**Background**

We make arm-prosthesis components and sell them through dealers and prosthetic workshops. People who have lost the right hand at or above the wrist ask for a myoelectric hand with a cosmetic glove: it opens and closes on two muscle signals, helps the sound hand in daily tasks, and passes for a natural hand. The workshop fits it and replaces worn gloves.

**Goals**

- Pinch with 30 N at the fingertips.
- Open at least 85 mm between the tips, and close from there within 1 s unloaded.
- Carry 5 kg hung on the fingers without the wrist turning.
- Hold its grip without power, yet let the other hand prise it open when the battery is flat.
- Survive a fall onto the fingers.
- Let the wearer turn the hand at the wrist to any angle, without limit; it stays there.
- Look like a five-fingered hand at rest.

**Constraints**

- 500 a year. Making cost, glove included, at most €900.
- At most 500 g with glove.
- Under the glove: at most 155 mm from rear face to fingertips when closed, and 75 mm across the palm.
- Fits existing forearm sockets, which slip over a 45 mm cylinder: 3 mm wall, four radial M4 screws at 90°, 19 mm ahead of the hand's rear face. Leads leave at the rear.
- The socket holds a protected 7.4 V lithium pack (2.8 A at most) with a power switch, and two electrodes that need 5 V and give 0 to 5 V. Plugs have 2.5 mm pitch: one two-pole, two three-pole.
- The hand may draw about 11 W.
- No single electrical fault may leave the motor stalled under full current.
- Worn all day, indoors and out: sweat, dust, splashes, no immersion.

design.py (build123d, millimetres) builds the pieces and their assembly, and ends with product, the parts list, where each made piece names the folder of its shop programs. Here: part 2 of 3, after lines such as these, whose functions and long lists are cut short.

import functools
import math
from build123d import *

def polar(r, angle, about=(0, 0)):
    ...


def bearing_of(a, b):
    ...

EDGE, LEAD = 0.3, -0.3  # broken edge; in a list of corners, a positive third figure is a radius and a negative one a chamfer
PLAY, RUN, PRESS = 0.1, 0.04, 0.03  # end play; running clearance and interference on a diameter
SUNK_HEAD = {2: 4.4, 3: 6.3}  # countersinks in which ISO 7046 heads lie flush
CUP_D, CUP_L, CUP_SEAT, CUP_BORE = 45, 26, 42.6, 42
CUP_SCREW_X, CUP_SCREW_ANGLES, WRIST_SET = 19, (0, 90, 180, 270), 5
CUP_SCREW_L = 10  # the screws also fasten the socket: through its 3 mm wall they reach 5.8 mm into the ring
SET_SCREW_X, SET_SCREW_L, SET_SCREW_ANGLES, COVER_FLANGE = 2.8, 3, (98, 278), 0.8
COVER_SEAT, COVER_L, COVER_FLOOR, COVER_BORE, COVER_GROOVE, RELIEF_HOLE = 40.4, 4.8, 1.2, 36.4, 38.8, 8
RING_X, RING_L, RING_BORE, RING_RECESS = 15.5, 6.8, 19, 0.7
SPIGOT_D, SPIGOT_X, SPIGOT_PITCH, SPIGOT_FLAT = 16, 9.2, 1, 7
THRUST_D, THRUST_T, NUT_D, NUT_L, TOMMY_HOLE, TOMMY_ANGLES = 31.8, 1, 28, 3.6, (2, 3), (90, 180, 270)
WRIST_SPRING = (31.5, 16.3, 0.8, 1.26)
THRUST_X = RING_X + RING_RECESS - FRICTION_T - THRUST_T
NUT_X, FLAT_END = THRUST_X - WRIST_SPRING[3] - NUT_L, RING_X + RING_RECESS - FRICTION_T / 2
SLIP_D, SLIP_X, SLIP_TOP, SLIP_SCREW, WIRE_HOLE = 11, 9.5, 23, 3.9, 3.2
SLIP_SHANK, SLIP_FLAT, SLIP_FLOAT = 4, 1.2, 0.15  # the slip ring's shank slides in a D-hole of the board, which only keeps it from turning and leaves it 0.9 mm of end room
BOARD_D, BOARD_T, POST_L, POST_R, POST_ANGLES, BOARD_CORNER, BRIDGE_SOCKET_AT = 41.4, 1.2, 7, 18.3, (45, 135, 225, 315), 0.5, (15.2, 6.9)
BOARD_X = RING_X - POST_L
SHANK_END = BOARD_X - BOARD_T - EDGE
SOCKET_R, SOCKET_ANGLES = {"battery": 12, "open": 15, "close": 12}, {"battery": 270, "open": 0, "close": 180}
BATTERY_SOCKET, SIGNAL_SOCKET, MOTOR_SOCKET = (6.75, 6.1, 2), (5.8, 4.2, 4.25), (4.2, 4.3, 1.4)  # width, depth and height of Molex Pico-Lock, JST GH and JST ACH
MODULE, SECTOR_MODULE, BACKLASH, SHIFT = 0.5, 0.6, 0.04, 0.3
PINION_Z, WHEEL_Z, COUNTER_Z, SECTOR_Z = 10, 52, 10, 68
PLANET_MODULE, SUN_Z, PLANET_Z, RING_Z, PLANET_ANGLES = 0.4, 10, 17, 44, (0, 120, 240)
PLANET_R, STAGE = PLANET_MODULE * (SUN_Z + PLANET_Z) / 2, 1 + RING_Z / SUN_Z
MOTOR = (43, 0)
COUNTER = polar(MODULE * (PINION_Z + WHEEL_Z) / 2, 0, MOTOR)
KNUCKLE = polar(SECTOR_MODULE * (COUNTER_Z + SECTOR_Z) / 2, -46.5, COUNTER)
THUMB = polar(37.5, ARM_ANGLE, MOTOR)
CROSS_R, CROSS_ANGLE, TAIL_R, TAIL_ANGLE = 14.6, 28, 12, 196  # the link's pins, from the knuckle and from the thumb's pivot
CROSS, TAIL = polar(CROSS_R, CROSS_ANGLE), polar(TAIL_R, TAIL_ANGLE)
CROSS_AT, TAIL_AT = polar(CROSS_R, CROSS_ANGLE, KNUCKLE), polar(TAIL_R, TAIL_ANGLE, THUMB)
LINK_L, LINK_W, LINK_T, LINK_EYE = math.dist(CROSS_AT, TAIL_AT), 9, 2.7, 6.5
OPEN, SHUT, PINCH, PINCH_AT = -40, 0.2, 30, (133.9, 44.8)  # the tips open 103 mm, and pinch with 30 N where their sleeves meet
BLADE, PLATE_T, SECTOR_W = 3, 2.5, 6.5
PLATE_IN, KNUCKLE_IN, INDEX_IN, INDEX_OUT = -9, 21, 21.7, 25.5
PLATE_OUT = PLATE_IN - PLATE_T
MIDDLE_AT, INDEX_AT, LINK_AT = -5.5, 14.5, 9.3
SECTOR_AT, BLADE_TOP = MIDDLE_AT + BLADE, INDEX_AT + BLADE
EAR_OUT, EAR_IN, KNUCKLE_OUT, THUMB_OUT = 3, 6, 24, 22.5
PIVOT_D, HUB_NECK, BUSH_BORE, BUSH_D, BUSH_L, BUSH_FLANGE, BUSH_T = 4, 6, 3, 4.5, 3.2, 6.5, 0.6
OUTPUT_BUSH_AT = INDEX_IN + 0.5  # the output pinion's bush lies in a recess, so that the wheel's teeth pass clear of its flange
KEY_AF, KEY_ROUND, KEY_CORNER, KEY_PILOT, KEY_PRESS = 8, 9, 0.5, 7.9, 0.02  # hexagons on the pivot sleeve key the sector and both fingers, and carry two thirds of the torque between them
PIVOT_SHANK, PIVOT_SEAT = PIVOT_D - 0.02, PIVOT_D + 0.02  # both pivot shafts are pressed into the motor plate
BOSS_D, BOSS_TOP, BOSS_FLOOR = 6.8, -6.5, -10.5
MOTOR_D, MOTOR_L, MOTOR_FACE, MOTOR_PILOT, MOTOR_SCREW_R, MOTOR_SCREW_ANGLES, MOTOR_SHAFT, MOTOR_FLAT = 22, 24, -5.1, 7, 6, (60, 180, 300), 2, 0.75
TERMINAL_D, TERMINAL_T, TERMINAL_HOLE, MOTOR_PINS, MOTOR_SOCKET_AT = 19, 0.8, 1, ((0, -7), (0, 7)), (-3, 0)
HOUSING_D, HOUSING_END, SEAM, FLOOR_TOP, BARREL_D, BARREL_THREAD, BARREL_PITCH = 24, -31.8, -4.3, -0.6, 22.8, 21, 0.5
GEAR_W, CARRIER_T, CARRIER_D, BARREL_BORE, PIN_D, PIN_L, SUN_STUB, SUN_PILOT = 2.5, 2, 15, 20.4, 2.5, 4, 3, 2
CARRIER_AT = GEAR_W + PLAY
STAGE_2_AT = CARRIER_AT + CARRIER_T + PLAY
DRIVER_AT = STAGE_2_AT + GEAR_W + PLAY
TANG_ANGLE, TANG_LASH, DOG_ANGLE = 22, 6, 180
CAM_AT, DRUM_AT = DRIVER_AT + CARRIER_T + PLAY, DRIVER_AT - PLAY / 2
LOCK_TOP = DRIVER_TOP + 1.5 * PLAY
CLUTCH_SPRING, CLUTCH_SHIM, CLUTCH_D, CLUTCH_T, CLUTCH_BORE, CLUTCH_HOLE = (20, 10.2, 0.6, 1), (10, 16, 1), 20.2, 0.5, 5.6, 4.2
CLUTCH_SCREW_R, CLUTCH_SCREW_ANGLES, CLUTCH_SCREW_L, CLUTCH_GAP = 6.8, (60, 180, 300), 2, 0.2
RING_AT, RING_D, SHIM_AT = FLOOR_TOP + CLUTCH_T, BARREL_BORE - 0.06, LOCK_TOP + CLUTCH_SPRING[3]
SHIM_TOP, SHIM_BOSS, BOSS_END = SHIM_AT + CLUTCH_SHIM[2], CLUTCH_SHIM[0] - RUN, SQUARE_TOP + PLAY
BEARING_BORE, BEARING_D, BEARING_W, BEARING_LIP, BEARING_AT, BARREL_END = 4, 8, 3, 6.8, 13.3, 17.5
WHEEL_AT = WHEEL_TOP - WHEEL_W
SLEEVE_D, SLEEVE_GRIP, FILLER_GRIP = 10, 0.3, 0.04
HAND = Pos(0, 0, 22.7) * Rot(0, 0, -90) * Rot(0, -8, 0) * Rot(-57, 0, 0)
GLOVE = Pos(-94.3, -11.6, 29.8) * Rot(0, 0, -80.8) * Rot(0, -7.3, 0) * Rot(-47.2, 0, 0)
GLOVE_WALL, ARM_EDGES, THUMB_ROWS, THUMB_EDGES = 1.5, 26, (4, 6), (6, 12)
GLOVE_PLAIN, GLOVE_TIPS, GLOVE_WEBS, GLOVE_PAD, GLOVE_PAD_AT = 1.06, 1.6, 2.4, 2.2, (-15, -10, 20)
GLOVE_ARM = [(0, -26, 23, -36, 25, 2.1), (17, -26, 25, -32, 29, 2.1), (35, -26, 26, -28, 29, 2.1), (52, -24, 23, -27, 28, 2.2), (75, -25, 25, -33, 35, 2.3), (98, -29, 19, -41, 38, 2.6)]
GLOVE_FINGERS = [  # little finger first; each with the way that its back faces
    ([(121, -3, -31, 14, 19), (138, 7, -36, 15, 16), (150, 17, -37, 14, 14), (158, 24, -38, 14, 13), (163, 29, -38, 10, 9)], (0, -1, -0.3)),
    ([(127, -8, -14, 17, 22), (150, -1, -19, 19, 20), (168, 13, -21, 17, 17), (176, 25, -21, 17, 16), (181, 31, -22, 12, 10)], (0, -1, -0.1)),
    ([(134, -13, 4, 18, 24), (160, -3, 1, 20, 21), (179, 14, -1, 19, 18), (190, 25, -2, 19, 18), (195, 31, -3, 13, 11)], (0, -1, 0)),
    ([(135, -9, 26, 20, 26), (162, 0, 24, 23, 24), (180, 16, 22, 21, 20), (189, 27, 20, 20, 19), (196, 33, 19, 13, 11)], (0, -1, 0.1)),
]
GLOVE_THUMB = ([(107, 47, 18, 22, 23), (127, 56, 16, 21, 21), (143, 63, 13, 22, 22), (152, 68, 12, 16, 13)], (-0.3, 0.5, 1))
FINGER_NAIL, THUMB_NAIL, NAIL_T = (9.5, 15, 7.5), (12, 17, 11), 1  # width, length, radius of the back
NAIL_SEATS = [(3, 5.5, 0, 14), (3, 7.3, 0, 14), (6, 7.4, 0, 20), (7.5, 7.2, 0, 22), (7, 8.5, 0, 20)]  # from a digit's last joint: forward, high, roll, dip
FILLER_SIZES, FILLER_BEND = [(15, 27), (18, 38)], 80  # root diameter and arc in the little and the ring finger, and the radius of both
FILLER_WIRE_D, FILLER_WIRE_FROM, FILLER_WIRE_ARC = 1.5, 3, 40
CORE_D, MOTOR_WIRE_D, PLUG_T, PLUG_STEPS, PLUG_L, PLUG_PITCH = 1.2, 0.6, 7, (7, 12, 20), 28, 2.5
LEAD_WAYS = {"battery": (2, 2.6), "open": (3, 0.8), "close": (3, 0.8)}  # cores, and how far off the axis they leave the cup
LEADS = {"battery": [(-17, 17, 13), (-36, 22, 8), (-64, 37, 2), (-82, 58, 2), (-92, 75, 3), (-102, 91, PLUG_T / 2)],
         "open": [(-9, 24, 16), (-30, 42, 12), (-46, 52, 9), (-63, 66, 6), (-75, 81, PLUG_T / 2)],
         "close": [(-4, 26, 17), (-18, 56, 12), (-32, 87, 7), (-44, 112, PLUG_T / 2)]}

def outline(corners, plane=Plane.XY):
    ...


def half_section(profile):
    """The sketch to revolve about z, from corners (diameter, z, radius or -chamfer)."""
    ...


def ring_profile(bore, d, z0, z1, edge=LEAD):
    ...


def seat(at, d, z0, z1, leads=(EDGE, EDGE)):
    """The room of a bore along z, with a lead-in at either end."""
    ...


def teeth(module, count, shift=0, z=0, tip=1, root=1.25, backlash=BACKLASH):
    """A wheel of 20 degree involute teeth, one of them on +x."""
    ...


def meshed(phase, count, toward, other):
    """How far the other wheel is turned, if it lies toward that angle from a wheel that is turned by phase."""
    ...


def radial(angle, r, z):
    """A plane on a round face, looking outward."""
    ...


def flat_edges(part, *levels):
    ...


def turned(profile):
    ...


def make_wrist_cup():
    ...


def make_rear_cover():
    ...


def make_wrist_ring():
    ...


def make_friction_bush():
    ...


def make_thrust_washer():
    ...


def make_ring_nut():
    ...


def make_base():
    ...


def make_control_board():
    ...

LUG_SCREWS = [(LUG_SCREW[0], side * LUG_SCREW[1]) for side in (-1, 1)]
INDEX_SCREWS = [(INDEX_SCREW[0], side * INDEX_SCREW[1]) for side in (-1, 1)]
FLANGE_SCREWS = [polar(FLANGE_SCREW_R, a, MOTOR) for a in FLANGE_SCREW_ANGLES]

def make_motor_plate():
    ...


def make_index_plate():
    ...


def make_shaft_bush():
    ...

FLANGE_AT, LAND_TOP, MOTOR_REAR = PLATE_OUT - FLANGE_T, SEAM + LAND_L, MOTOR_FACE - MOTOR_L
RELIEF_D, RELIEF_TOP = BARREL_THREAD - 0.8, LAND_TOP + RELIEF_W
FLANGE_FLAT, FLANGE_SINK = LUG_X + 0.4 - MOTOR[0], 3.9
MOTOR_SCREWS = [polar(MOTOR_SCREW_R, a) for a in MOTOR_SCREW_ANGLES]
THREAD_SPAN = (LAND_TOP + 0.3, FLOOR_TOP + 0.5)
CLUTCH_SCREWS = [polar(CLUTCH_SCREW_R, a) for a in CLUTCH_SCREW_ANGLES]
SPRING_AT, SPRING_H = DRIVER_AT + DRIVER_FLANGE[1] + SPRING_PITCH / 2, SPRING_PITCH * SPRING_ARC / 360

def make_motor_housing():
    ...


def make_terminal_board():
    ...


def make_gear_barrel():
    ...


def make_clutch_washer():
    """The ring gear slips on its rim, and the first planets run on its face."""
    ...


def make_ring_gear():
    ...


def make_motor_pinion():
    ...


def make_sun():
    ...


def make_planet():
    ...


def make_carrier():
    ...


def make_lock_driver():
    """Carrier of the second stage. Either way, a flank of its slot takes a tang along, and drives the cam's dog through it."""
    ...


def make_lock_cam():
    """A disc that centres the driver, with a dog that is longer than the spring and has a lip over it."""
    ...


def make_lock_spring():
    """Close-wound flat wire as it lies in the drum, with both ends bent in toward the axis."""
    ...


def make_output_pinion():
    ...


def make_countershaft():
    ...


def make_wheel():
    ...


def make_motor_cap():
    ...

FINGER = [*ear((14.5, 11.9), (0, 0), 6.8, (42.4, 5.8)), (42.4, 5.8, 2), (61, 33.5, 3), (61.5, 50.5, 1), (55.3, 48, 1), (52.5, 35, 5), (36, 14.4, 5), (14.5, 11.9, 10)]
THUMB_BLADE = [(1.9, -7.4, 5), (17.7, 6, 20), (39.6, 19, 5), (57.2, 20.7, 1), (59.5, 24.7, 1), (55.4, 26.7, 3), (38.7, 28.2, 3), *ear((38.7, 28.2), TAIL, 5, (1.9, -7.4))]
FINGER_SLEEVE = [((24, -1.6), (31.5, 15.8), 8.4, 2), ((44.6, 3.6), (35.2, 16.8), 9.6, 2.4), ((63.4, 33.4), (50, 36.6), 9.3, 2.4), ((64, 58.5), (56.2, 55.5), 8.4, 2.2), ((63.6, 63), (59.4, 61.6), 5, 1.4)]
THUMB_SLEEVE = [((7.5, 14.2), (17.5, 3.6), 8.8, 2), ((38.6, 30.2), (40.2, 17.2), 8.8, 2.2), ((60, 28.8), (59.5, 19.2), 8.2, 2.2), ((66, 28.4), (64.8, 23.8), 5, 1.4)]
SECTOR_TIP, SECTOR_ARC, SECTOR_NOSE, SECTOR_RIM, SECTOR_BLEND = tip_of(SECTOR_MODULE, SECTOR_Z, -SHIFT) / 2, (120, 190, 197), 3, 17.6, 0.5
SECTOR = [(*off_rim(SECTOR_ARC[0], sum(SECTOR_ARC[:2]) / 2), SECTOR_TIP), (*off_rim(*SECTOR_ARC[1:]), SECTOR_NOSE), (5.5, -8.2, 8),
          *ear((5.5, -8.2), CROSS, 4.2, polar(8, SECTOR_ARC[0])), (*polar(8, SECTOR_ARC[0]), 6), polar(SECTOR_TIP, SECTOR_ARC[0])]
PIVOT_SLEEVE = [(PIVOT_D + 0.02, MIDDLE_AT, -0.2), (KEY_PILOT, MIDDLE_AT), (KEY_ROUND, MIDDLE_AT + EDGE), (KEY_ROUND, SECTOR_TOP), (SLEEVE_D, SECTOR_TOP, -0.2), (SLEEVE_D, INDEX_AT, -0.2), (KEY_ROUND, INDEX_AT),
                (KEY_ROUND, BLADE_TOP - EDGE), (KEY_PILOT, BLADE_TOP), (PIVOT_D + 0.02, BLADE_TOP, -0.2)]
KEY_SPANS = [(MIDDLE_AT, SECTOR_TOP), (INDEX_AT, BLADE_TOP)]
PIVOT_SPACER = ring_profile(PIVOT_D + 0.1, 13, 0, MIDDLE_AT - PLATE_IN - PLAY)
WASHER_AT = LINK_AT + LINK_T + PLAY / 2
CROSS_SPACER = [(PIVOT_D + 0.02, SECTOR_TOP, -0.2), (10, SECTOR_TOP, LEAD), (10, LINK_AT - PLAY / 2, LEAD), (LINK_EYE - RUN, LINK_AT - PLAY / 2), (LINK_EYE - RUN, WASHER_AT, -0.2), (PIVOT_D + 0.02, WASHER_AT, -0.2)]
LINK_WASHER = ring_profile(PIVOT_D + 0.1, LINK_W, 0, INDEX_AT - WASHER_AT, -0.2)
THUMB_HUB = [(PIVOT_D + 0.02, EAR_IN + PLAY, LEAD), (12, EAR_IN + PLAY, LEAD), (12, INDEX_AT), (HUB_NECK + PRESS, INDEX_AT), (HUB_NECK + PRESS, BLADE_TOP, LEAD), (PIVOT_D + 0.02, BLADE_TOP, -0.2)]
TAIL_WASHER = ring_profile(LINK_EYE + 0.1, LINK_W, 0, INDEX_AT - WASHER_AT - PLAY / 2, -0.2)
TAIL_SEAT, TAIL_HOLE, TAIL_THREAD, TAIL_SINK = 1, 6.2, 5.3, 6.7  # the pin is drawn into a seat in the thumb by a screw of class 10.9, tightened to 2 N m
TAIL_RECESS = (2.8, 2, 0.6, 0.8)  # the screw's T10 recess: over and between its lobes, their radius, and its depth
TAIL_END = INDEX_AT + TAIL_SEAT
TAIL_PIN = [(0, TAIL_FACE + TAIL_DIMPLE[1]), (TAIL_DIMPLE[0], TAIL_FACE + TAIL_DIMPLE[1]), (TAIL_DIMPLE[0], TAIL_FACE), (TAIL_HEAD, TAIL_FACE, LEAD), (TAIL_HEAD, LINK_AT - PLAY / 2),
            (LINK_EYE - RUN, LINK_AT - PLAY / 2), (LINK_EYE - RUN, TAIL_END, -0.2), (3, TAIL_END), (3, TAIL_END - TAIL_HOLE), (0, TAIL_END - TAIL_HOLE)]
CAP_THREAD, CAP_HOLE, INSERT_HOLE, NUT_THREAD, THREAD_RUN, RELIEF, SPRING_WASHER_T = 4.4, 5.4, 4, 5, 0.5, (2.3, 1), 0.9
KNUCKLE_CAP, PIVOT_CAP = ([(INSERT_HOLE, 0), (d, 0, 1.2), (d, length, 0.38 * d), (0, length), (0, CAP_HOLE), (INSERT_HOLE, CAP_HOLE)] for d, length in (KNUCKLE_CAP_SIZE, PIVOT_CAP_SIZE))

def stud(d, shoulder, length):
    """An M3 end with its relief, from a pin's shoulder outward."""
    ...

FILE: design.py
FINGER_SHAFT = [*stud(PIVOT_SEAT, PLATE_OUT, -CAP_THREAD)[::-1], (PIVOT_SEAT, PLATE_IN - EDGE), (PIVOT_SHANK, PLATE_IN), *stud(PIVOT_SHANK, KNUCKLE_OUT, CAP_THREAD)]
CROSS_PIN = [(0, MIDDLE_AT - NUT_THREAD), (PIVOT_D - 0.02, MIDDLE_AT - NUT_THREAD, -0.5), (PIVOT_D - 0.02, BLADE_TOP + NUT_THREAD, -0.5), (0, BLADE_TOP + NUT_THREAD)]  # M4 at both ends
THUMB_SHAFT = [(0, EAR_OUT - 1.4), (6, EAR_OUT - 1.4, 1), (6, EAR_OUT), (PIVOT_SEAT, EAR_OUT), (PIVOT_SEAT, EAR_IN - EDGE), (PIVOT_SHANK, EAR_IN), *stud(PIVOT_SHANK, THUMB_OUT, CAP_THREAD)]
DRIVE_SLOT = (1, 0.7)


def key_room():
    """The hexagon in a finger or the sector, with its lead-ins."""
    with BuildPart() as room:
        with BuildSketch() as hexagon:
            RegularPolygon(KEY_AF / 2, 6, major_radius=False)
            fillet(hexagon.vertices(), KEY_CORNER)
        extrude(amount=BLADE)
        add(seat((0, 0), KEY_PILOT, 0, BLADE))
    return room.part


def blade(corners, *holes):
    with BuildPart() as digit:
        extrude(outline(corners), BLADE, dir=(0, 0, 1))
        chamfer(flat_edges(digit, 0, BLADE), EDGE)
        add(list(holes), mode=Mode.SUBTRACT)
    return digit.part


def make_finger():
    return blade(FINGER, key_room(), seat(CROSS, PIVOT_D, 0, BLADE))


def make_thumb():
    return blade(THUMB_BLADE, seat((0, 0), HUB_NECK, 0, BLADE), seat(TAIL, LINK_EYE, 0, TAIL_SEAT, (EDGE, 0)), seat(TAIL, 3.2, 0, BLADE, (0, (TAIL_SINK - 3.2) / 2)))


def sleeve_body(rows):
    with BuildPart() as body:
        for back, pad, thick, bevel in rows:
            with BuildSketch(Plane((Vector(back) + Vector(pad)) / 2, x_dir=(0, 0, 1), z_dir=polar(1, bearing_of(back, pad) - 90))) as section:
                Rectangle(thick, math.dist(back, pad))
                chamfer(section.vertices(), bevel)
        loft(ruled=True)
    return body.part


def sleeve_core(corners):
    """The room in a sleeve: a little less than its blade."""
    with BuildPart() as core:
        extrude(offset(outline(corners), -SLEEVE_GRIP / 2, mode=Mode.PRIVATE), (BLADE - SLEEVE_GRIP) / 2, both=True)
    return core.part


def sleeve(rows, corners):
    with BuildPart() as cover:
        add(sleeve_body(rows))
        add(sleeve_core(corners), mode=Mode.SUBTRACT)
    return cover.part


def make_finger_sleeve():
    return sleeve(FINGER_SLEEVE, FINGER)


def make_thumb_sleeve():
    return sleeve(THUMB_SLEEVE, THUMB_BLADE)


def make_sector():
    with BuildPart() as sector:
        extrude(outline(SECTOR), SECTOR_W, dir=(0, 0, 1))
        chamfer(flat_edges(sector, 0, SECTOR_W), EDGE)
        revolve(half_section([(0, BLADE), (2 * SECTOR_RIM, BLADE, SECTOR_BLEND), (2 * SECTOR_RIM, SECTOR_W), (0, SECTOR_W)]), Axis.Z, mode=Mode.SUBTRACT)  # only the toothed rim is wide
        add([seat(CROSS, CROSS_R, BLADE, SECTOR_W, (0, 0)), seat(CROSS, PIVOT_D, 0, BLADE), key_room()], mode=Mode.SUBTRACT)
        extrude(teeth(SECTOR_MODULE, SECTOR_Z, -SHIFT, tip=1.1), SECTOR_W, dir=(0, 0, 1), mode=Mode.INTERSECT)
    return sector.part


def stop_seat():
    """Where the pivot sleeve lies, seen from the link, when the hand is open."""
    cross = polar(CROSS_R, CROSS_ANGLE + OPEN, KNUCKLE)
    span = math.dist(cross, THUMB)
    heading = bearing_of(cross, THUMB) + math.degrees(math.acos((LINK_L**2 + span**2 - TAIL_R**2) / (2 * LINK_L * span)))
    return polar(CROSS_R, bearing_of(cross, KNUCKLE) - heading)


STOP, STOP_SEAT_D, STOP_HIGH = stop_seat(), SLEEVE_D + PLAY, LINK_W / 2 + 1.6  # a shoulder, hollowed to the sleeve, ends the opening
LINK = [(-LINK_W / 2, -LINK_W / 2, LINK_W / 2), (LINK_L + LINK_W / 2, -LINK_W / 2, LINK_W / 2), (LINK_L + LINK_W / 2, LINK_W / 2, LINK_W / 2),
        (STOP[0] + 7.5, LINK_W / 2, 6), (STOP[0] + 4, STOP_HIGH, 1), (STOP[0] - 4, STOP_HIGH, 1), (STOP[0] - 7.5, LINK_W / 2, 6), (-LINK_W / 2, LINK_W / 2, LINK_W / 2)]


def make_link():
    with BuildPart() as link:
        extrude(outline(LINK), LINK_T, dir=(0, 0, 1))
        with Locations((0, 0), (LINK_L, 0)):
            Hole(LINK_EYE / 2)
        with Locations(STOP):
            Hole(STOP_SEAT_D / 2)
    return link.part


def make_pivot_sleeve():
    with BuildPart() as tube:
        revolve(half_section(PIVOT_SLEEVE), Axis.Z)
        for z0, z1 in KEY_SPANS:
            with BuildSketch(Plane.XY.offset(z0)):
                Circle(SLEEVE_D)
                RegularPolygon((KEY_AF + KEY_PRESS) / 2, 6, major_radius=False, mode=Mode.SUBTRACT)
            extrude(amount=z1 - z0, mode=Mode.SUBTRACT)
    return tube.part


def make_pivot_spacer():
    return turned(PIVOT_SPACER)


def make_cross_spacer():
    return turned(CROSS_SPACER)


def make_link_washer():
    return turned(LINK_WASHER)


def make_tail_washer():
    return turned(TAIL_WASHER)


def make_thumb_hub():
    return turned(THUMB_HUB)


def make_tail_pin():
    return turned(TAIL_PIN)


def make_finger_shaft():
    return turned(FINGER_SHAFT)


def make_cross_pin():
    return turned(CROSS_PIN)


def make_thumb_shaft():
    with BuildPart() as shaft:
        revolve(half_section(THUMB_SHAFT), Axis.Z)
        with Locations((0, 0, THUMB_SHAFT[0][1])):
            Box(10, DRIVE_SLOT[0], 2 * DRIVE_SLOT[1], mode=Mode.SUBTRACT)
    return shaft.part


def make_knuckle_cap():
    return turned(KNUCKLE_CAP)


def make_pivot_cap():
    return turned(PIVOT_CAP)


# ---------------------------------------------------------------- glove
def digit_axes(rows, back):
    """Centre, direction, side and back of each section of a digit."""
    spots = [Vector(r[:3]) for r in rows]
    ways = [(b - a).normalized() for a, b in zip(spots, spots[1:])]
    axes, back = [], Vector(back)
    for centre, before, after in zip(spots, ways[:1] + ways, ways + ways[-1:]):
        along = (before + after).normalized()
        back = (back - along * back.dot(along)).normalized()
        axes.append((centre, along, along.cross(back), back))
    return axes


def mean(points):
    return sum(points, Vector()) / len(points)


def between(a, b, swell, shift=(0, 0, 0), share=0.5):
    """A ring of the net between two others."""
    ring = [p + (q - p) * share for p, q in zip(a, b)]
    centre = mean(ring)
    return [centre + (p - centre) * swell + Vector(shift) for p in ring]


def digit_rings(rows, back, count):
    """Rings of the net round a digit, with a slight waist between its joints, and the point at its tip."""
    swell, axes = 1.5 / (2 + math.cos(math.tau / count)), digit_axes(rows, back)
    rings = [[centre + (side * (wide * u) - up * (deep * v)) * swell for u, v in (polar(1, 360 * k / count) for k in range(count))] for (centre, _, side, up), (*_, wide, deep) in zip(axes, rows)]
    for k in range(len(rows) - 3, 0, -1):
        rings.insert(k, between(rings[k - 1], rings[k], 0.95, share=0.55))
    return [*rings, [axes[-1][0] + axes[-1][1] * 3]]


@functools.cache
def glove_net():
    """The control net of the skin: rings round the arm and palm, which branch into four fingers and the thumb, and the points at which the wall is thicker."""
    points = []

    def put(ring):
        points.extend(ring)
        return list(range(len(points) - len(ring), len(points)))

    at = lambda ring: [points[v] for v in ring]
    bridge = lambda a, b: [(a[k - 1], a[k], b[k], b[k - 1]) for k in range(len(a))]
    full = lambda v, n: math.copysign(abs(v) ** (2 / n), v)

    def tube(*rings):
        *rings, tip = rings
        return [q for a, b in zip(rings, rings[1:]) for q in bridge(a, b)] + [(rings[-1][k - 2], rings[-1][k - 1], rings[-1][k], *tip) for k in range(0, len(rings[-1]), 2)]

    round_arm = [polar(1, 360 * k / ARM_EDGES) for k in range(ARM_EDGES)]
    rings = [put([Vector(x, (y0 + y1 + (y1 - y0) * full(v, n)) / 2, (z0 + z1 - (z1 - z0) * full(u, n)) / 2) for u, v in round_arm])
             for x, y0, y1, z0, z1, n in [(-GLOVE_ARM[1][0], *GLOVE_ARM[0][1:]), *GLOVE_ARM]]
    fingers = [[put(ring) for ring in digit_rings(rows, back, 8)] for rows, back in GLOVE_FINGERS]
    roots = [finger[0] for finger in fingers]
    knuckles = [roots[0][0], *(r[k] for r in roots for k in (1, 2, 3)), roots[-1][4], *(r[k] for r in roots[::-1] for k in (5, 6, 7))]
    rings += [put(between(at(rings[-1]), at(knuckles), 1.08)), knuckles]
    (r0, r1), (e0, e1) = THUMB_ROWS, THUMB_EDGES
    quads = [q for r, pair in enumerate(zip(rings, rings[1:])) for k, q in enumerate(bridge(*pair)) if not (r0 <= r < r1 and e0 < k <= e1)]
    quads += [(a[k], b[(4 - k) % 8], b[(3 - k) % 8], a[k + 1]) for a, b in zip(roots, roots[1:]) for k in (3, 4)]  # the webs
    quads += [q for finger in fingers for q in tube(*finger)]
    hole = [*rings[r0][e0:e1], *(rings[r][e1] for r in range(r0, r1)), *rings[r1][e1:e0:-1], *(rings[r][e0] for r in range(r1, r0, -1))]
    thumb = [put(ring) for ring in digit_rings(*GLOVE_THUMB, len(hole))]
    hole = min((hole[k:] + hole[:k] for k in range(len(hole))), key=lambda ring: sum((a - b).length for a, b in zip(at(ring), at(thumb[0]))))
    ball = put(between(at(hole), at(thumb[0]), 1.18, (0, 4, -1)))
    quads += tube(hole, ball, *thumb)
    for v, near in {v: mean([points[q[q.index(v) - 1]] for q in quads if v in q]) for v in (*hole, *ball, *rings[-2])}.items():
        points[v] = (points[v] + near) / 2  # faired
    tips = [v for digit in (*fingers, thumb) for ring in digit[-3:] for v in ring]
    webs = [v for a, b in zip(roots, roots[1:]) for v in (*a[3:6], b[7], *b[:2])]
    pad = [v for ring in rings[-4:-1] for v in ring if points[v].Y < GLOVE_PAD_AT[0] and GLOVE_PAD_AT[1] < points[v].Z < GLOVE_PAD_AT[2]]
    return points, quads, {**dict.fromkeys(tips, GLOVE_TIPS), **dict.fromkeys(webs, GLOVE_WEBS), **dict.fromkeys(pad, GLOVE_PAD)}


@functools.cache
def glove_body(wall=0):
    """The solid inside the glove's skin, or inside its wall: a smooth patch on each mesh of the net, cut square at the cuff."""
    points, quads, thicker = glove_net()
    around = {v: [q for q in quads if v in q] for v in {v for q in quads for v in q}}
    inward = {v: -mean([(points[q[2]] - points[q[0]]).cross(points[q[3]] - points[q[1]]).normalized() for q in near]) for v, near in around.items()}
    mitred = {v: n / n.length**2 for v, n in inward.items()}  # further in where the net folds, so that the wall keeps its thickness there
    points = {v: points[v] + (Vector(0, n.Y, n.Z) if v < 3 * ARM_EDGES else n) * wall * thicker.get(v, GLOVE_PLAIN) for v, n in mitred.items()}
    inner = {(q, v): (points[v] * len(around[v]) + (points[q[k - 1]] + points[q[k - 3]]) * 2 + points[q[k - 2]]) / (len(around[v]) + 5) for q in quads for k, v in enumerate(q)}
    pole = lambda *ends: mean([inner[q, ends[0]] for q in around[ends[0]] if ends[-1] in q])
    patches = [Face.make_bezier_surface([[pole(a), pole(a, d), pole(d, a), pole(d)], [pole(a, b), inner[q, a], inner[q, d], pole(d, c)],
                                         [pole(b, a), inner[q, b], inner[q, c], pole(c, d)], [pole(b), pole(b, c), pole(c, b), pole(c)]]) for q in quads[ARM_EDGES:] for a, b, c, d in [q]]
    cuff = Face(Wire([patch.edges().sort_by(Axis.X)[0] for patch in patches[:ARM_EDGES]]))
    return Solid(Shell([*patches, cuff]))


def nail_places():
    """Each nail's back lies a little proud of the skin, and its free edge reaches over the tip."""
    places = []
    for (rows, back), (forward, high, roll, dip) in zip([*GLOVE_FINGERS, GLOVE_THUMB], NAIL_SEATS):
        centre, along, _, up = digit_axes(rows, back)[-2]
        places.append(Plane(centre, x_dir=along, z_dir=up).location * Rot(roll, 0, 0) * Pos(forward, 0, high) * Rot(0, dip, 0))
    return places


def nail_bed(size):
    """All that lies over the underside of a nail."""
    width, length, r = size
    with BuildPart() as bed:
        extrude(outline([(-length / 2, -width / 2, 0.42 * width), (length / 4, -width / 2, width), (length / 2 + 0.2 * width, 0, 0.3 * width), (length / 4, width / 2, width), (-length / 2, width / 2, 0.42 * width)]), r - NAIL_T - 1.5, both=True)
        with Locations((0, 0, -r)):
            Cylinder(r - NAIL_T, 2 * length, rotation=(0, 90, 0), mode=Mode.SUBTRACT)
    return bed.part


def nail(size):
    with BuildPart() as plate:
        add(nail_bed(size))
        with Locations((0, 0, -size[2])):
            Cylinder(size[2], 2 * size[1], rotation=(0, 90, 0), mode=Mode.INTERSECT)
    return plate.part


def make_finger_nail():
    return nail(FINGER_NAIL)


def make_thumb_nail():
    return nail(THUMB_NAIL)


@functools.cache
def glove_outside():
    with BuildPart() as hand:
        add(glove_body())
        add([place * nail_bed(size) for place, size in zip(nail_places(), [FINGER_NAIL] * 4 + [THUMB_NAIL])], mode=Mode.SUBTRACT)
    return hand.part


def make_glove():
    skins = [f for body in (glove_outside(), glove_body(GLOVE_WALL)) for f in body.faces() if f.center().X > 0.01]
    rims = [body.faces().sort_by(Axis.X)[0].outer_wire() for body in (glove_outside(), glove_body(GLOVE_WALL))]
    with BuildPart() as glove:
        add(Solid(Shell([*skins, Face(rims[0], rims[1:])])))
    return glove.part


def across_bend(angle):
    """A section of the fillers' bend, which runs clockwise about z from their tips on +x."""
    return Plane(polar(FILLER_BEND, -angle), x_dir=(0, 0, 1), z_dir=polar(1, 90 - angle))


def make_filler_wire():
    with BuildPart() as wire:
        with BuildSketch(across_bend(FILLER_WIRE_FROM)):
            Circle(FILLER_WIRE_D / 2)
        revolve(axis=-Axis.Z, revolution_arc=FILLER_WIRE_ARC)
    return wire.part


def filler(finger):
    """Foam on a soft wire, a little fuller than the glove's finger that it fills. It stays as it is bent."""
    root, arc = FILLER_SIZES[finger]
    with BuildPart() as foam:
        with BuildSketch(across_bend(0)):
            Circle(root / 2)
        revolve(axis=-Axis.Z, revolution_arc=arc)
        add(filler_places()[finger].inverse() * glove_body(GLOVE_WALL - FILLER_GRIP), mode=Mode.INTERSECT)
        add(make_filler_wire(), mode=Mode.SUBTRACT)
    return foam.part


def make_little_filler():
    return filler(0)


def make_ring_filler():
    return filler(1)


def filler_places():
    """Each filler reaches from its finger's root to the last joint."""
    places = []
    for rows, _ in GLOVE_FINGERS[:2]:
        root, middle, tip = (Vector(rows[k][:3]) for k in (0, 2, -2))
        normal, half = (middle - root).cross(tip - root), math.degrees(math.asin((tip - root).length / 2 / FILLER_BEND))
        places.append(Plane(tip, x_dir=(tip - root).cross(normal), z_dir=normal).location * Rot(0, 0, half) * Pos(-FILLER_BEND, 0, 0))
    return places


# ---------------------------------------------------------------- bought parts
def cross_recess(across, top):
    with BuildPart() as recess:
        for plane in (Plane.XZ, Plane.YZ):
            extrude(outline([(-across / 2, top + 0.1), (-across / 8, top - across / 2), (across / 8, top - across / 2), (across / 2, top + 0.1)], plane), across / 9, both=True)
    return recess.part


def lobed_recess(across, within, lobe, depth):
    """ISO 10664."""
    with BuildPart() as recess:
        with BuildSketch():
            Circle(across / 2)
            with PolarLocations(within / 2 + lobe, 6):
                Circle(lobe, mode=Mode.SUBTRACT)
        extrude(amount=-depth)
    return recess.part


def make_pan_screw(d, length):
    """ISO 7045."""
    head, high = {2: (4, 1.6), 3: (5.6, 2.4), 4: (8, 3.1)}[d]
    with BuildPart() as screw:
        revolve(half_section([(0, -length), (d, -length, -0.12 * d), (d, 0), (head, 0), (head, high, 0.9 * high), (0, high)]), Axis.Z)
        add(cross_recess(1.05 * d, high), mode=Mode.SUBTRACT)
    return screw.part


def make_sunk_screw(d, length, lobed=None):
    """ISO 7046, or with a hexalobular recess ISO 14581."""
    head = {2: 3.8, 3: 5.5}[d]
    rim = (SUNK_HEAD[d] - head) / 2
    with BuildPart() as screw:
        revolve(half_section([(0, -length), (d, -length, -0.12 * d), (d, (d - head) / 2 - rim), (head, -rim), (head, 0), (0, 0)]), Axis.Z)
        add(lobed_recess(*lobed) if lobed else cross_recess(1.05 * d, 0), mode=Mode.SUBTRACT)
    return screw.part


def make_set_screw(length):
    """ISO 4026, M2."""
    with BuildPart() as screw:
        revolve(half_section([(0, -length), (2, -length, -0.24), (2, 0), (0, 0)]), Axis.Z)
        with BuildSketch():
            RegularPolygon(0.45, 6, major_radius=False)
        extrude(amount=-0.39 * length, mode=Mode.SUBTRACT)
    return screw.part


def make_dome_nut():
    """DIN 1587, M4."""
    with BuildPart() as nut:
        with BuildSketch():
            RegularPolygon(7 / 2, 6, major_radius=False)
        extrude(amount=3.2)
        revolve(half_section([(0, 0), (8.2, 0, -0.55), (8.2, 3.2, -0.55), (0, 3.2)]), Axis.Z, mode=Mode.INTERSECT)
        revolve(half_section([(0, 3.2), (6.5, 3.2), (6.5, 8, 3.15), (0, 8)]), Axis.Z)
        Hole(4 / 2, 5.3)
    return nut.part


def make_spring_washer():
    """DIN 127, M4, pressed flat."""
    with BuildPart() as washer:
        revolve(half_section(ring_profile(4.1, 7.6, 0, SPRING_WASHER_T, -0.1)), Axis.Z, 355)
    return washer.part


def make_disc_spring(outside, bore, thick, high):
    """DIN 2093, pressed to its fitted height, on its outer edge."""
    return turned([(outside, 0), (outside, thick), (bore, high), (bore, high - thick)])


def make_dowel(d, length):
    return turned([(0, 0), (d, 0, -0.2), (d, length, -0.2), (0, length)])


def make_motor_stator():
    with BuildPart() as motor:
        revolve(half_section([(MOTOR_SHAFT + RUN, 1), (MOTOR_PILOT, 1, -0.2), (MOTOR_PILOT, 0), (MOTOR_D, 0, LEAD), (MOTOR_D, -MOTOR_L, LEAD), (0, -MOTOR_L), (0, 2 - MOTOR_L), (MOTOR_SHAFT + RUN, 2 - MOTOR_L),
                              (MOTOR_SHAFT + RUN, 4 - MOTOR_L), (19, 4 - MOTOR_L), (19, -5), (MOTOR_SHAFT + RUN, -5)]), Axis.Z)
        with Locations(*MOTOR_SCREWS):
            Hole(2 / 2, 4)  # M2
        with Locations(*((*at, -MOTOR_L) for at in MOTOR_PINS)):
            Cylinder(0.4, 2 * TERMINAL_T, align=(Align.CENTER, Align.CENTER, Align.MAX))  # solder pins
    return motor.part


def make_motor_rotor():
    end = GEAR_W - PLAY - MOTOR_FACE
    with BuildPart() as rotor:
        revolve(half_section([(0, 2.1 - MOTOR_L), (MOTOR_SHAFT, 2.1 - MOTOR_L), (MOTOR_SHAFT, 4.1 - MOTOR_L), (18, 4.1 - MOTOR_L), (18, -5.1), (MOTOR_SHAFT, -5.1), (MOTOR_SHAFT, end, -0.2), (0, end)]), Axis.Z)
        with Locations((0, MOTOR_FLAT, -MOTOR_FACE)):
            Box(MOTOR_SHAFT, MOTOR_SHAFT, GEAR_W, align=(Align.CENTER, Align.MIN, Align.MIN), mode=Mode.SUBTRACT)
    return rotor.part

def make_slip_ring_rotor():
    with BuildPart() as body:
        revolve(half_section([(SLIP_SHANK + RUN, SLIP_X), (SLIP_D, SLIP_X, LEAD), (SLIP_D, SLIP_TOP, LEAD), (0, SLIP_TOP), (0, 18), (SLIP_SHANK + RUN, 18)]), Axis.Z)
        with Locations(*((side * SLIP_SCREW, 0, SLIP_TOP) for side in (-1, 1))):
            Hole(2 / 2, 4)  # M2
    return body.part


def make_slip_ring_stator():
    with BuildPart() as core:
        revolve(half_section([(0, SHANK_END), (SLIP_SHANK, SHANK_END, LEAD), (SLIP_SHANK, 18 - PLAY), (0, 18 - PLAY)]), Axis.Z)
        with Locations((SLIP_FLAT, 0, SLIP_X - PLAY)):
            Box(SLIP_SHANK, SLIP_SHANK, SLIP_X, align=(Align.MIN, Align.CENTER, Align.MAX), mode=Mode.SUBTRACT)
    return core.part


def make_socket(width, depth, height):
    # A board socket and the lead's keyed plug, from which the lead leaves toward -x, as one piece
    with BuildPart() as socket:
        Box(depth, width, height, align=(Align.CENTER, Align.CENTER, Align.MIN))
        with Locations((-depth / 2, 0, height / 2)):
            Box(3, width - 1.4, height - 0.4)
    return socket.part


def make_plug(width, poles):
    """A wire-to-wire plug in its boot, along x from where the lead goes in."""
    neck, shoulder, boot = PLUG_STEPS
    with BuildPart() as plug:
        with BuildSketch(Plane.YZ.offset(neck)):
            RectangleRounded(width * 0.4 + 4, PLUG_T - 0.6, 2.6)
        with BuildSketch(Plane.YZ.offset(shoulder)):
            RectangleRounded(width, PLUG_T, 2.6)
        loft()
        with BuildSketch(Plane.YZ.offset(shoulder)):
            RectangleRounded(width, PLUG_T, 2.6)
        extrude(amount=boot - shoulder)
        with BuildSketch(Plane.YZ.offset(neck)):  # the boot's mouth stands off the sleeve
            SlotOverall(width * 0.4 + 2.8, 5.5)
        extrude(amount=1.5, mode=Mode.SUBTRACT)
        with BuildSketch(Plane.YZ):
            SlotOverall(width * 0.4 + 2.2, 5)
        extrude(amount=shoulder)
        with BuildSketch(Plane.YZ.offset(boot)):
            RectangleRounded(width - 3.5, 4, 0.5)
        extrude(amount=PLUG_L - boot)
        with Locations((PLUG_L - 2.5, 0, 2)):
            Box(4, 1.5, 1.4)  # key
        for y in (PLUG_PITCH * (k - (poles - 1) / 2) for k in range(poles)):
            with Locations((boot + 1.8, y, 2), (PLUG_L, y, 0)):
                Box(2.4, 1.1, 1.6, mode=Mode.SUBTRACT)  # each contact's window and mouth
    return plug.part


def make_strain_relief():
    """A two-part bush that is squeezed onto the leads and snapped into the cover from outside."""
    barb = COVER_FLOOR + 0.6
    with BuildPart() as relief:
        revolve(half_section([(0, -1), (11, -1, 0.4), (11, 0), (RELIEF_HOLE - RUN, 0), (RELIEF_HOLE - RUN, COVER_FLOOR - EDGE), (RELIEF_HOLE + 0.6, COVER_FLOOR + 0.02), (RELIEF_HOLE - 0.4, barb), (0, barb)]), Axis.Z)
        with BuildSketch():
            for name, (cores, r) in LEAD_WAYS.items():
                with PolarLocations(r, 1, -SOCKET_ANGLES[name]):
                    SlotOverall(cores * CORE_D + RUN, CORE_D + RUN, rotation=90)
        extrude(amount=2 * barb, both=True, mode=Mode.SUBTRACT)
    return relief.part


# ---------------------------------------------------------------- assembly
if __name__ == "__main__":
    def place(at, z=0, turn=0, flip=False):
        return HAND * Pos(*at, z) * Rot(0, 0, turn) * Rot(180 * flip, 0, 0)

    ALONG = HAND * Plane.YZ.location
    WRIST = ALONG * Rot(0, 0, WRIST_SET)
    BOARD = WRIST * Pos(0, 0, BOARD_X) * Rot(180, 0, 0)

    counter_turn = meshed(0, SECTOR_Z, bearing_of(KNUCKLE, COUNTER), COUNTER_Z)
    output_turn = meshed(counter_turn, WHEEL_Z, bearing_of(COUNTER, MOTOR), PINION_Z)
    stage_turns = [0, output_turn]
    planet_turn = lambda a: a - a * RING_Z / PLANET_Z
    sun_turn = lambda a: meshed(planet_turn(a), PLANET_Z, a + 180, SUN_Z)
    planet_spots = [[polar(PLANET_R, turn + a, MOTOR) for a in PLANET_ANGLES] for turn in stage_turns]
    plug_places = {name: Pos(path[-1]) * Rot(0, 0, bearing_of(path[-2], path[-1])) for name, path in LEADS.items()}
    socket_places = {name: BOARD * Rot(0, 0, a) * Pos(SOCKET_R[name], 0, BOARD_T) for name, a in SOCKET_ANGLES.items()}

    LOCK_SPRING = place(MOTOR, SPRING_AT, output_turn + DOG_ANGLE)
    TERMINAL = place(MOTOR, MOTOR_REAR, flip=True)
    cap_seats = [place(KNUCKLE, PLATE_OUT, flip=True), place(THUMB, THUMB_OUT), place(KNUCKLE, KNUCKLE_OUT)]
    nut_seats = [place(CROSS_AT, MIDDLE_AT, flip=True), place(CROSS_AT, BLADE_TOP)]

    friction_bush, bush, planet, finger, finger_sleeve = make_friction_bush(), make_shaft_bush(), make_planet(), make_finger(), make_finger_sleeve()
    spacer, cap, finger_nail, filler_wire = make_pivot_spacer(), make_pivot_cap(), make_finger_nail(), make_filler_wire()
    cup_screw, lug_screw, board_screw = make_pan_screw(4, CUP_SCREW_L), make_pan_screw(3, 6), make_pan_screw(2, 12)
    index_screw, flange_screw, motor_screw, slip_ring_screw = make_sunk_screw(3, 6), make_sunk_screw(2, 4), make_sunk_screw(2, 8), make_sunk_screw(2, 6)
    pin, dome_nut, post = make_dowel(PIN_D, PIN_L), make_dome_nut(), turned(ring_profile(2.2, 4, 0, POST_L, 0))
    signal_socket, motor_socket, signal_plug, spring_washer = make_socket(*SIGNAL_SOCKET), make_socket(*MOTOR_SOCKET), make_plug(12, 3), make_spring_washer()
    set_screw, clutch_screw, insert = make_set_screw(SET_SCREW_L), make_set_screw(CLUTCH_SCREW_L), turned(ring_profile(3, INSERT_HOLE, -4, 0, 0))

    assembly = Compound(children=[
        WRIST * make_wrist_cup(),  # Wrist cup-1
        WRIST * make_rear_cover(),  # Rear cover-1
        WRIST * make_strain_relief(),  # Strain relief-1
        WRIST * make_wrist_ring(),  # Wrist ring-1
        *[WRIST * radial(a, CUP_D / 2, CUP_SCREW_X).location * cup_screw for a in CUP_SCREW_ANGLES],  # Cup screw
        *[WRIST * radial(a, COVER_GROOVE / 2 + SET_SCREW_L, SET_SCREW_X).location * set_screw for a in SET_SCREW_ANGLES],  # Cover screw
        WRIST * Pos(0, 0, RING_X + RING_L) * Rot(180, 0, 0) * friction_bush,  # Friction bush-1
        WRIST * Pos(0, 0, RING_X + RING_RECESS) * friction_bush,  # Friction bush-2
        BOARD * make_control_board(),  # Control board-1
        *[WRIST * Pos(*polar(POST_R, a), BOARD_X) * post for a in POST_ANGLES],  # Board spacer
        *[BOARD * Pos(*polar(POST_R, a), BOARD_T) * board_screw for a in POST_ANGLES],  # Board screw
        socket_places["battery"] * make_socket(*BATTERY_SOCKET),  # Battery socket-1
        *[socket_places[name] * signal_socket for name in ("open", "close")],  # Electrode socket
        WRIST * make_slip_ring_stator(),  # Slip ring stator-1
        plug_places["battery"] * make_plug(8.5, 2),  # Battery plug-1
        *[plug_places[name] * signal_plug for name in ("open", "close")],  # Electrode plug
        ALONG * make_base(),  # Base-1
        ALONG * Pos(0, 0, THRUST_X) * make_thrust_washer(),  # Thrust washer-1
        ALONG * Pos(0, 0, THRUST_X) * Rot(180, 0, 0) * make_disc_spring(*WRIST_SPRING),  # Wrist spring-1
        ALONG * Pos(0, 0, NUT_X) * make_ring_nut(),  # Ring nut-1
        ALONG * radial(0, SPIGOT_D / 2 + SET_SCREW_L, NUT_X + NUT_L / 2).location * set_screw,  # Lock screw-1
        ALONG * make_slip_ring_rotor(),  # Slip ring rotor-1
        *[ALONG * Pos(side * SLIP_SCREW, 0, CUP_L) * slip_ring_screw for side in (-1, 1)],  # Slip ring screw
        HAND * make_motor_plate(),  # Motor plate-1
        *[place(at, PLATE_OUT - PLATE_T, flip=True) * lug_screw for at in LUG_SCREWS],  # Lug screw
        HAND * make_index_plate(),  # Index plate-1
        *[place(at, INDEX_OUT) * index_screw for at in INDEX_SCREWS],  # Index screw
        place(COUNTER, BOSS_TOP, flip=True) * bush,  # Shaft bush-1
        place(COUNTER, INDEX_IN) * bush,  # Shaft bush-2
        place(MOTOR, OUTPUT_BUSH_AT) * bush,  # Shaft bush-3
        place(MOTOR) * make_motor_housing(),  # Motor housing-1
        *[place(at, FLANGE_AT - (SUNK_HEAD[2] - FLANGE_SINK) / 2, flip=True) * flange_screw for at in FLANGE_SCREWS],  # Flange screw
        place(MOTOR, MOTOR_FACE) * make_motor_stator(),  # Motor stator-1
        place(MOTOR, MOTOR_FACE, sun_turn(0)) * make_motor_rotor(),  # Motor rotor-1
        TERMINAL * make_terminal_board(),  # Terminal board-1
        TERMINAL * Pos(*MOTOR_SOCKET_AT, TERMINAL_T) * motor_socket,  # Motor socket-1
        BOARD * Pos(*BRIDGE_SOCKET_AT, BOARD_T) * motor_socket,  # Motor socket-2
        *[place(MOTOR, FLOOR_TOP) * Pos(*at) * motor_screw for at in MOTOR_SCREWS],  # Motor screw
        place(MOTOR, HOUSING_END) * make_motor_cap(),  # Motor cap-1
        place(MOTOR) * make_gear_barrel(),  # Gear barrel-1
        place(MOTOR, FLOOR_TOP) * make_clutch_washer(),  # Clutch washer-1
        place(MOTOR) * make_ring_gear(),  # Ring gear-1
        place(MOTOR, LOCK_TOP) * make_disc_spring(*CLUTCH_SPRING),  # Clutch spring-1
        place(MOTOR, SHIM_AT) * turned(ring_profile(*CLUTCH_SHIM[:2], 0, CLUTCH_SHIM[2], 0)),  # Clutch shim-1
        *[place(MOTOR, SHIM_TOP + CLUTCH_SCREW_L) * Pos(*at) * clutch_screw for at in CLUTCH_SCREWS],  # Clutch screw
        place(MOTOR, 0, sun_turn(0)) * make_motor_pinion(),  # Motor pinion-1
        place(MOTOR, CARRIER_AT + CARRIER_T, sun_turn(output_turn)) * make_sun(),  # Sun-1
        *[place(at, 0, planet_turn(a)) * planet for at, a in zip(planet_spots[0], PLANET_ANGLES)],  # First planet
        *[place(at, STAGE_2_AT, planet_turn(output_turn + a)) * planet for at, a in zip(planet_spots[1], PLANET_ANGLES)],  # Second planet
        place(MOTOR, CARRIER_AT) * make_carrier(),  # Carrier-1
        *[place(at, z + CARRIER_T - PIN_L) * pin for z, spots in zip((CARRIER_AT, DRIVER_AT), planet_spots) for at in spots],  # Planet pin
        place(MOTOR, DRIVER_AT, output_turn) * make_lock_driver(),  # Lock driver-1
        place(MOTOR, CAM_AT, output_turn + DOG_ANGLE) * make_lock_cam(),  # Lock cam-1
        LOCK_SPRING * make_lock_spring(),  # Lock spring-1
        place(MOTOR, BEARING_AT) * turned(ring_profile(5.3, BEARING_D, 0, BEARING_W, -0.1)),  # Bearing outer ring-1
        place(MOTOR, BEARING_AT) * turned(ring_profile(BEARING_BORE, 5, 0, BEARING_W, 0)),  # Bearing inner ring-1
        place(MOTOR, 0, output_turn) * make_output_pinion(),  # Output pinion-1
        place(COUNTER, 0, counter_turn) * make_countershaft(),  # Countershaft-1
        place(COUNTER, WHEEL_AT, counter_turn) * make_wheel(),  # Wheel-1
        place(KNUCKLE) * make_finger_shaft(),  # Finger shaft-1
        *[place(KNUCKLE, z) * spacer for z in (PLATE_IN, BLADE_TOP + PLAY)],  # Pivot spacer
        place(THUMB, 0, 20) * make_thumb_shaft(),  # Thumb shaft-1
        *[at * cap for at in cap_seats[:2]],  # Pivot cap
        cap_seats[2] * make_knuckle_cap(),  # Knuckle cap-1
        *[at * Rot(180, 0, 0) * insert for at in cap_seats],  # Cap insert
        *[place(KNUCKLE, z) * finger for z in (MIDDLE_AT, INDEX_AT)],  # Finger
        *[place(KNUCKLE, z + BLADE / 2) * finger_sleeve for z in (MIDDLE_AT, INDEX_AT)],  # Finger sleeve
        place(KNUCKLE, SECTOR_AT) * make_sector(),  # Sector-1
        place(KNUCKLE) * make_pivot_sleeve(),  # Pivot sleeve-1
        place(CROSS_AT) * make_cross_pin(),  # Cross pin-1
        place(CROSS_AT) * make_cross_spacer(),  # Cross spacer-1
        place(CROSS_AT, WASHER_AT) * make_link_washer(),  # Link washer-1
        *[at * spring_washer for at in nut_seats],  # Spring washer
        *[at * Pos(0, 0, SPRING_WASHER_T) * dome_nut for at in nut_seats],  # Dome nut
        place(CROSS_AT, LINK_AT, bearing_of(CROSS_AT, TAIL_AT)) * make_link(),  # Link-1
        place(THUMB, INDEX_AT) * make_thumb(),  # Thumb-1
        place(THUMB, INDEX_AT + BLADE / 2) * make_thumb_sleeve(),  # Thumb sleeve-1
        place(THUMB) * make_thumb_hub(),  # Thumb hub-1
        place(TAIL_AT) * make_tail_pin(),  # Tail pin-1
        place(TAIL_AT, WASHER_AT) * make_tail_washer(),  # Tail washer-1
        place(TAIL_AT, BLADE_TOP - (TAIL_SINK - SUNK_HEAD[3]) / 2) * make_sunk_screw(3, 6, TAIL_RECESS),  # Tail screw-1
        GLOVE * make_glove(),  # Glove-1
        *[GLOVE * at * finger_nail for at in nail_places()[:4]],  # Finger nail
        GLOVE * nail_places()[4] * make_thumb_nail(),  # Thumb nail-1
        GLOVE * filler_places()[0] * make_little_filler(),  # Little filler-1
        GLOVE * filler_places()[1] * make_ring_filler(),  # Ring filler-1
        *[GLOVE * at * filler_wire for at in filler_places()],  # Filler wire
    ])

    def spot(x, y, z, frame=HAND):
        return list((frame * Pos(x, y, z)).position)

    def way(x, y, z, frame=HAND):
        return [b - a for a, b in zip(spot(0, 0, 0, frame), spot(x, y, z, frame))]

    def made(name, material, finish, **more):
        return {name: {"folder": name.lower().replace(" ", "_"), "material": material, "finish": finish, **more}}

    def thread(male, d, pitch, z0, z1, at=(0, 0)):
        return {"male": male, "d": d, "pitch": pitch, "from": [*at, z0], "to": [*at, z1]}

    def copies(name, *numbers):
        return [f"{name}-{n}" for n in numbers]

    def hinge(name, on, moves, at, z, **more):
        return {"name": name, "type": "hinge", "on": on, "moves": moves, "at": spot(*at, z), "axis": way(0, 0, 1), **more}

    def put(names, direction=None, travel=0, frame=HAND, **more):
        return {"put": [names] if isinstance(names, str) else names, **({"from": way(*direction, frame), "travel": travel} if direction else {}), **more}

    def lead(name, core):
        path, socket, aside = LEADS[name], socket_places[name], core * CORE_D
        _, depth, height = BATTERY_SOCKET if name == "battery" else SIGNAL_SOCKET
        a = SOCKET_ANGLES[name]
        out = polar(aside, a + 90, polar(LEAD_WAYS[name][1], a))
        lie = [list(Vector(p) + Vector(polar(aside, bearing_of(before, after) + 90))) for before, p, after in zip([(0, 0), *path], path, path[1:])]
        return {"d": CORE_D, "finish": "#8e8f8c plastic", "through": [
            ["forearm", spot(-depth / 2 - 1.5, aside, height / 2, socket), way(-1, 0, 0, socket)], ["forearm", spot(*out, BOARD_X - COVER_FLOOR - 0.6, BOARD), way(0, 0, 1, BOARD)],
            ["forearm", spot(*out, BOARD_X + 2, BOARD), way(0, 0, 1, BOARD)], *(["forearm", p, list((Vector(after) - Vector(before)).normalized())] for before, p, after in zip([spot(-2, 0, 0), *path], lie, path[1:])),
            ["forearm", spot(0, aside, 0, plug_places[name]), way(1, 0, 0, plug_places[name])]]}

    def motor_wire(side, colour):
        """A lead of the slip ring: through the motor plate's notch and the housing's slot to its plug."""
        y, wall, bend = side * 0.6, MOTOR[0] - HOUSING_D / 2 + 0.5, 2
        plug, level = MOTOR[0] + MOTOR_SOCKET_AT[0] - MOTOR_SOCKET[1] / 2 - 1.5, MOTOR_REAR - TERMINAL_T - MOTOR_SOCKET[2] / 2
        return {"d": MOTOR_WIRE_D, "finish": colour, "through": [["frame", spot(*p), way(*d)] for p, d in (
            ((SLIP_TOP, y, 0.6), (1, 0, 0)), ((CUP_L - 0.4, y, 0.6), (1, 0, 0)), ((28.6, y, -2.6), (0, 0, -1)), ((28.6, y, FLANGE_AT), (0, 0, -1)), ((wall, y, -20.5), (0, 0, -1)),
            ((wall, y, level + bend), (0, 0, -1)), ((wall + bend, y, level), (1, 0, 0)), ((plug, y, level), (1, 0, 0)))]}

    def shank_wire(side, colour):
        """A lead out of the slip ring's shank: in a slack loop over the bridge to its plug."""
        (x, y), end, high = BRIDGE_SOCKET_AT, BOARD_X - SHANK_END, BOARD_T + 2.2
        y, plug = y + side * 0.6, x - MOTOR_SOCKET[1] / 2 - 1.5
        return {"d": MOTOR_WIRE_D, "finish": colour, "through": [["forearm", spot(*p, BOARD), way(*d, BOARD)] for p, d in (
            ((-side * 0.6, 0, end), (0, 0, 1)), ((-side * 0.6, 2.2, high), (0, 1, 0)), ((4.6, y, high - 0.3), (1, 0, 0)), ((plug, y, BOARD_T + MOTOR_SOCKET[2] / 2), (1, 0, 0)))]}

    ALU, GOLD, BLACK, WHITE = "aluminium 6061-T6", "#d8961a anodised aluminium", "blackened steel", "#f1f0f2 plastic"
    STAINLESS, GEAR_STEEL, CLEAR = "stainless steel 420", "alloy steel 42CrMo4", "clear"  # both steels are bought tempered
    CASE_STEEL = "case-hardening steel 16MnCr5"
    MOTOR_UNIT = "coreless brushed DC motor 2224, 7.4 V, 3 ohm, 8000 rpm unloaded, 7 mN m rated, 8.6 mN m/A, 2 mm shaft with a flat, solder pins"
    SLIP_RING, BEARING = "capsule slip ring 11 mm, 2 ways, 3 A, flying leads, 4 mm shank with a flat", "ball bearing MR84ZZ 4 x 8 x 3"
    FILLERS, CAPS = ["Little filler-1", "Ring filler-1"], ["Pivot cap-1", "Pivot cap-2", "Knuckle cap-1"]
    UP, DOWN, FRONT, REAR = (0, 0, 1), (0, 0, -1), (1, 0, 0), (-1, 0, 0)
    sunk = lambda d, pitch, length: {"bought": f"countersunk cross-recess screw ISO 7046 M{d} x {length}", "material": "stainless steel 304", "finish": "stainless steel", "threads": [thread(True, d, pitch, (d - SUNK_HEAD[d]) / 2, -length)]}
    planets = [(f"{stage.lower()} planet {k + 1}", f"{stage} planet-{k + 1}", carrier, at, z) for stage, carrier, spots, z in zip(("First", "Second"), ("carrier", "output"), planet_spots, (0, STAGE_2_AT)) for k, at in enumerate(spots)]

    product = {
        "name": "Myoelectric hand with cosmetic glove",
        "yearly": 500,
        "pieces": {
            **made("Wrist cup", ALU, GOLD), **made("Rear cover", ALU, GOLD), **made("Wrist ring", ALU, "aluminium"), **made("Friction bush", "acetal (POM)", WHITE),
            **made("Thrust washer", "stainless steel 304", "stainless steel"), **made("Ring nut", ALU, "aluminium", threads=[thread(False, SPIGOT_D, SPIGOT_PITCH, 0, NUT_L)]),
            **made("Base", ALU, GOLD, threads=[thread(True, SPIGOT_D, SPIGOT_PITCH, SPIGOT_X, THRUST_X)]), **made("Control board", "FR4", "green plastic"), **made("Terminal board", "FR4", "green plastic"),
            **made("Motor plate", "aluminium 7075-T6", GOLD), **made("Index plate", ALU, GOLD), **made("Shaft bush", "phosphor bronze", "bronze"),
            **made("Motor housing", ALU, GOLD, threads=[thread(True, BARREL_THREAD, BARREL_PITCH, RELIEF_TOP, FLOOR_TOP)]),
            **made("Gear barrel", ALU, GOLD, threads=[thread(False, BARREL_THREAD, BARREL_PITCH, *THREAD_SPAN)]),
            **made("Motor cap", "acetal (POM)", WHITE), **made("Ring gear", CASE_STEEL, "steel"), **made("Motor pinion", GEAR_STEEL, "steel"), **made("Sun", GEAR_STEEL, "steel"),
            **made("First planet", "acetal (POM)", WHITE), **made("Second planet", "phosphor bronze", "bronze"), **made("Carrier", GEAR_STEEL, "steel"),
            **made("Lock driver", "phosphor bronze", "bronze"), **made("Lock cam", CASE_STEEL, "steel"), **made("Lock spring", "spring steel", "steel"), **made("Clutch washer", "phosphor bronze", "bronze"),
            **made("Output pinion", CASE_STEEL, BLACK), **made("Countershaft", CASE_STEEL, BLACK), **made("Wheel", CASE_STEEL, BLACK), **made("Sector", CASE_STEEL, BLACK),
            **made("Finger", "aluminium 7075-T6", GOLD), **made("Thumb", "aluminium 7075-T6", GOLD), **made("Link", GEAR_STEEL, BLACK),
            **made("Link washer", "steel C45", BLACK), **made("Tail washer", "steel C45", BLACK),
            **made("Pivot sleeve", "brass C360", "brass"), **made("Pivot spacer", "brass C360", "#d6a02a brass"), **made("Cross spacer", "brass C360", "#d6a02a brass"), **made("Thumb hub", "phosphor bronze", "#6f5a3c bronze"),
            **made("Tail pin", "phosphor bronze", "#6f5a3c bronze", threads=[thread(False, 3, 0.5, TAIL_END, TAIL_END - TAIL_THREAD)]),
            **made("Finger shaft", STAINLESS, "stainless steel", threads=[thread(True, 3, 0.5, z + s * RELIEF[1], z + s * CAP_THREAD) for z, s in ((PLATE_OUT, -1), (KNUCKLE_OUT, 1))]),
            **made("Thumb shaft", STAINLESS, "stainless steel", threads=[thread(True, 3, 0.5, THUMB_OUT + RELIEF[1], THUMB_OUT + CAP_THREAD)]),
            **made("Cross pin", STAINLESS, "stainless steel", threads=[thread(True, 4, 0.7, z - s * THREAD_RUN, z + s * NUT_THREAD) for z, s in ((MIDDLE_AT, -1), (BLADE_TOP, 1))]),
            **made("Pivot cap", "acetal (POM)", WHITE), **made("Knuckle cap", "acetal (POM)", WHITE),
            **made("Finger sleeve", "TPU", CLEAR), **made("Thumb sleeve", "TPU", CLEAR),  # 95 Shore A, so that the tips beyond the blades bend less than 1 mm in a pinch
            **made("Glove", "silicone", "#e2b287 rubber"),
            **made("Finger nail", "acrylic", "#e3b3a0 plastic"), **made("Thumb nail", "acrylic", "#e3b3a0 plastic"),
            **made("Little filler", "foam", "#efe3c8 rubber"), **made("Ring filler", "foam", "#efe3c8 rubber"), **made("Filler wire", "copper", "copper"),
            "Motor stator": {"bought": MOTOR_UNIT, "material": "steel", "finish": "zinc steel", "grams": 38, "threads": [thread(False, 2, 0.4, 0, -4, at) for at in MOTOR_SCREWS]},
            "Motor rotor": {"bought": MOTOR_UNIT, "material": "copper", "finish": "copper", "grams": 8},
            "Slip ring stator": {"bought": SLIP_RING, "material": "brass", "finish": "brass", "grams": 1},
            "Slip ring rotor": {"bought": SLIP_RING, "material": "PC", "finish": "black plastic", "grams": 2, "threads": [thread(False, 2, 0.4, SLIP_TOP, SLIP_TOP - 4, (side * SLIP_SCREW, 0)) for side in (-1, 1)]},
            **{f"Bearing {ring} ring": {"bought": BEARING, "material": "bearing steel 100Cr6", "finish": "steel"} for ring in ("outer", "inner")},
            "Wrist spring": {"bought": "disc spring DIN 2093 C 31.5, 31.5 x 16.3 x 0.8", "material": "spring steel", "finish": BLACK},
            "Clutch spring": {"bought": "disc spring 20 x 10.2 x 0.6, 1.2 high, to DIN 2093", "material": "spring steel", "finish": BLACK},
            "Clutch shim": {"bought": "hardened shim ring DIN 988 10 x 16 x 1", "material": "spring steel", "finish": "steel"},
            "Planet pin": {"bought": "bearing roller 2.5 x 4, hardened and ground", "material": "bearing steel 100Cr6", "finish": "steel"},
            "Cap insert": {"bought": "INSERT M3x4"}, "Dome nut": {"bought": "DIN1587 M4", "finish": "chrome"},
            "Spring washer": {"bought": "spring lock washer DIN 127 M4", "material": "stainless steel 304", "finish": "stainless steel"},
            "Cup screw": {"bought": f"ISO7045 M4x{CUP_SCREW_L}", "finish": "chrome"}, "Lug screw": {"bought": "ISO7045 M3x6", "finish": "chrome"}, "Board screw": {"bought": "ISO7045 M2x12"},
            "Cover screw": {"bought": "ISO4026 M2x3", "finish": BLACK}, "Lock screw": {"bought": "ISO4026 M2x3"}, "Clutch screw": {"bought": f"ISO4026 M2x{CLUTCH_SCREW_L}"},
            "Index screw": sunk(3, 0.5, 6), "Flange screw": sunk(2, 0.4, 4), "Motor screw": sunk(2, 0.4, 8), "Slip ring screw": sunk(2, 0.4, 6),
            "Tail screw": {**sunk(3, 0.5, 6), "bought": "countersunk hexalobular screw ISO 14581 M3 x 6, class 10.9, zinc flake", "material": "bolt steel 23MnB4", "finish": "zinc steel"},
            "Board spacer": {"bought": "nylon spacer 4 x 2.2 x 7", "material": "PA6", "finish": WHITE},
            "Strain relief": {"bought": "two-part nylon strain relief bush for flat leads, 8 mm hole", "material": "PA6", "finish": "black plastic"},
            "Battery socket": {"bought": "Molex Pico-Lock socket 504050-0291 with plug 504051-0201, 3.5 A", "material": "PA6", "finish": WHITE, "grams": 0.4},
            "Electrode socket": {"bought": "JST GH socket SM03B-GHS-TB with plug GHR-03V-S, 1 A", "material": "PA6", "finish": WHITE, "grams": 0.2},
            "Motor socket": {"bought": "JST ACH socket BM02B-ACHSS-GAN-ETF with plug ACHR-02V-S, 2 A", "material": "PA6", "finish": WHITE, "grams": 0.1},
            "Battery plug": {"bought": "2-pole keyed cable plug in a boot, 2.5 mm pitch, 3 A", "material": "PVC", "finish": "#f4f3ec plastic", "grams": 1.2},
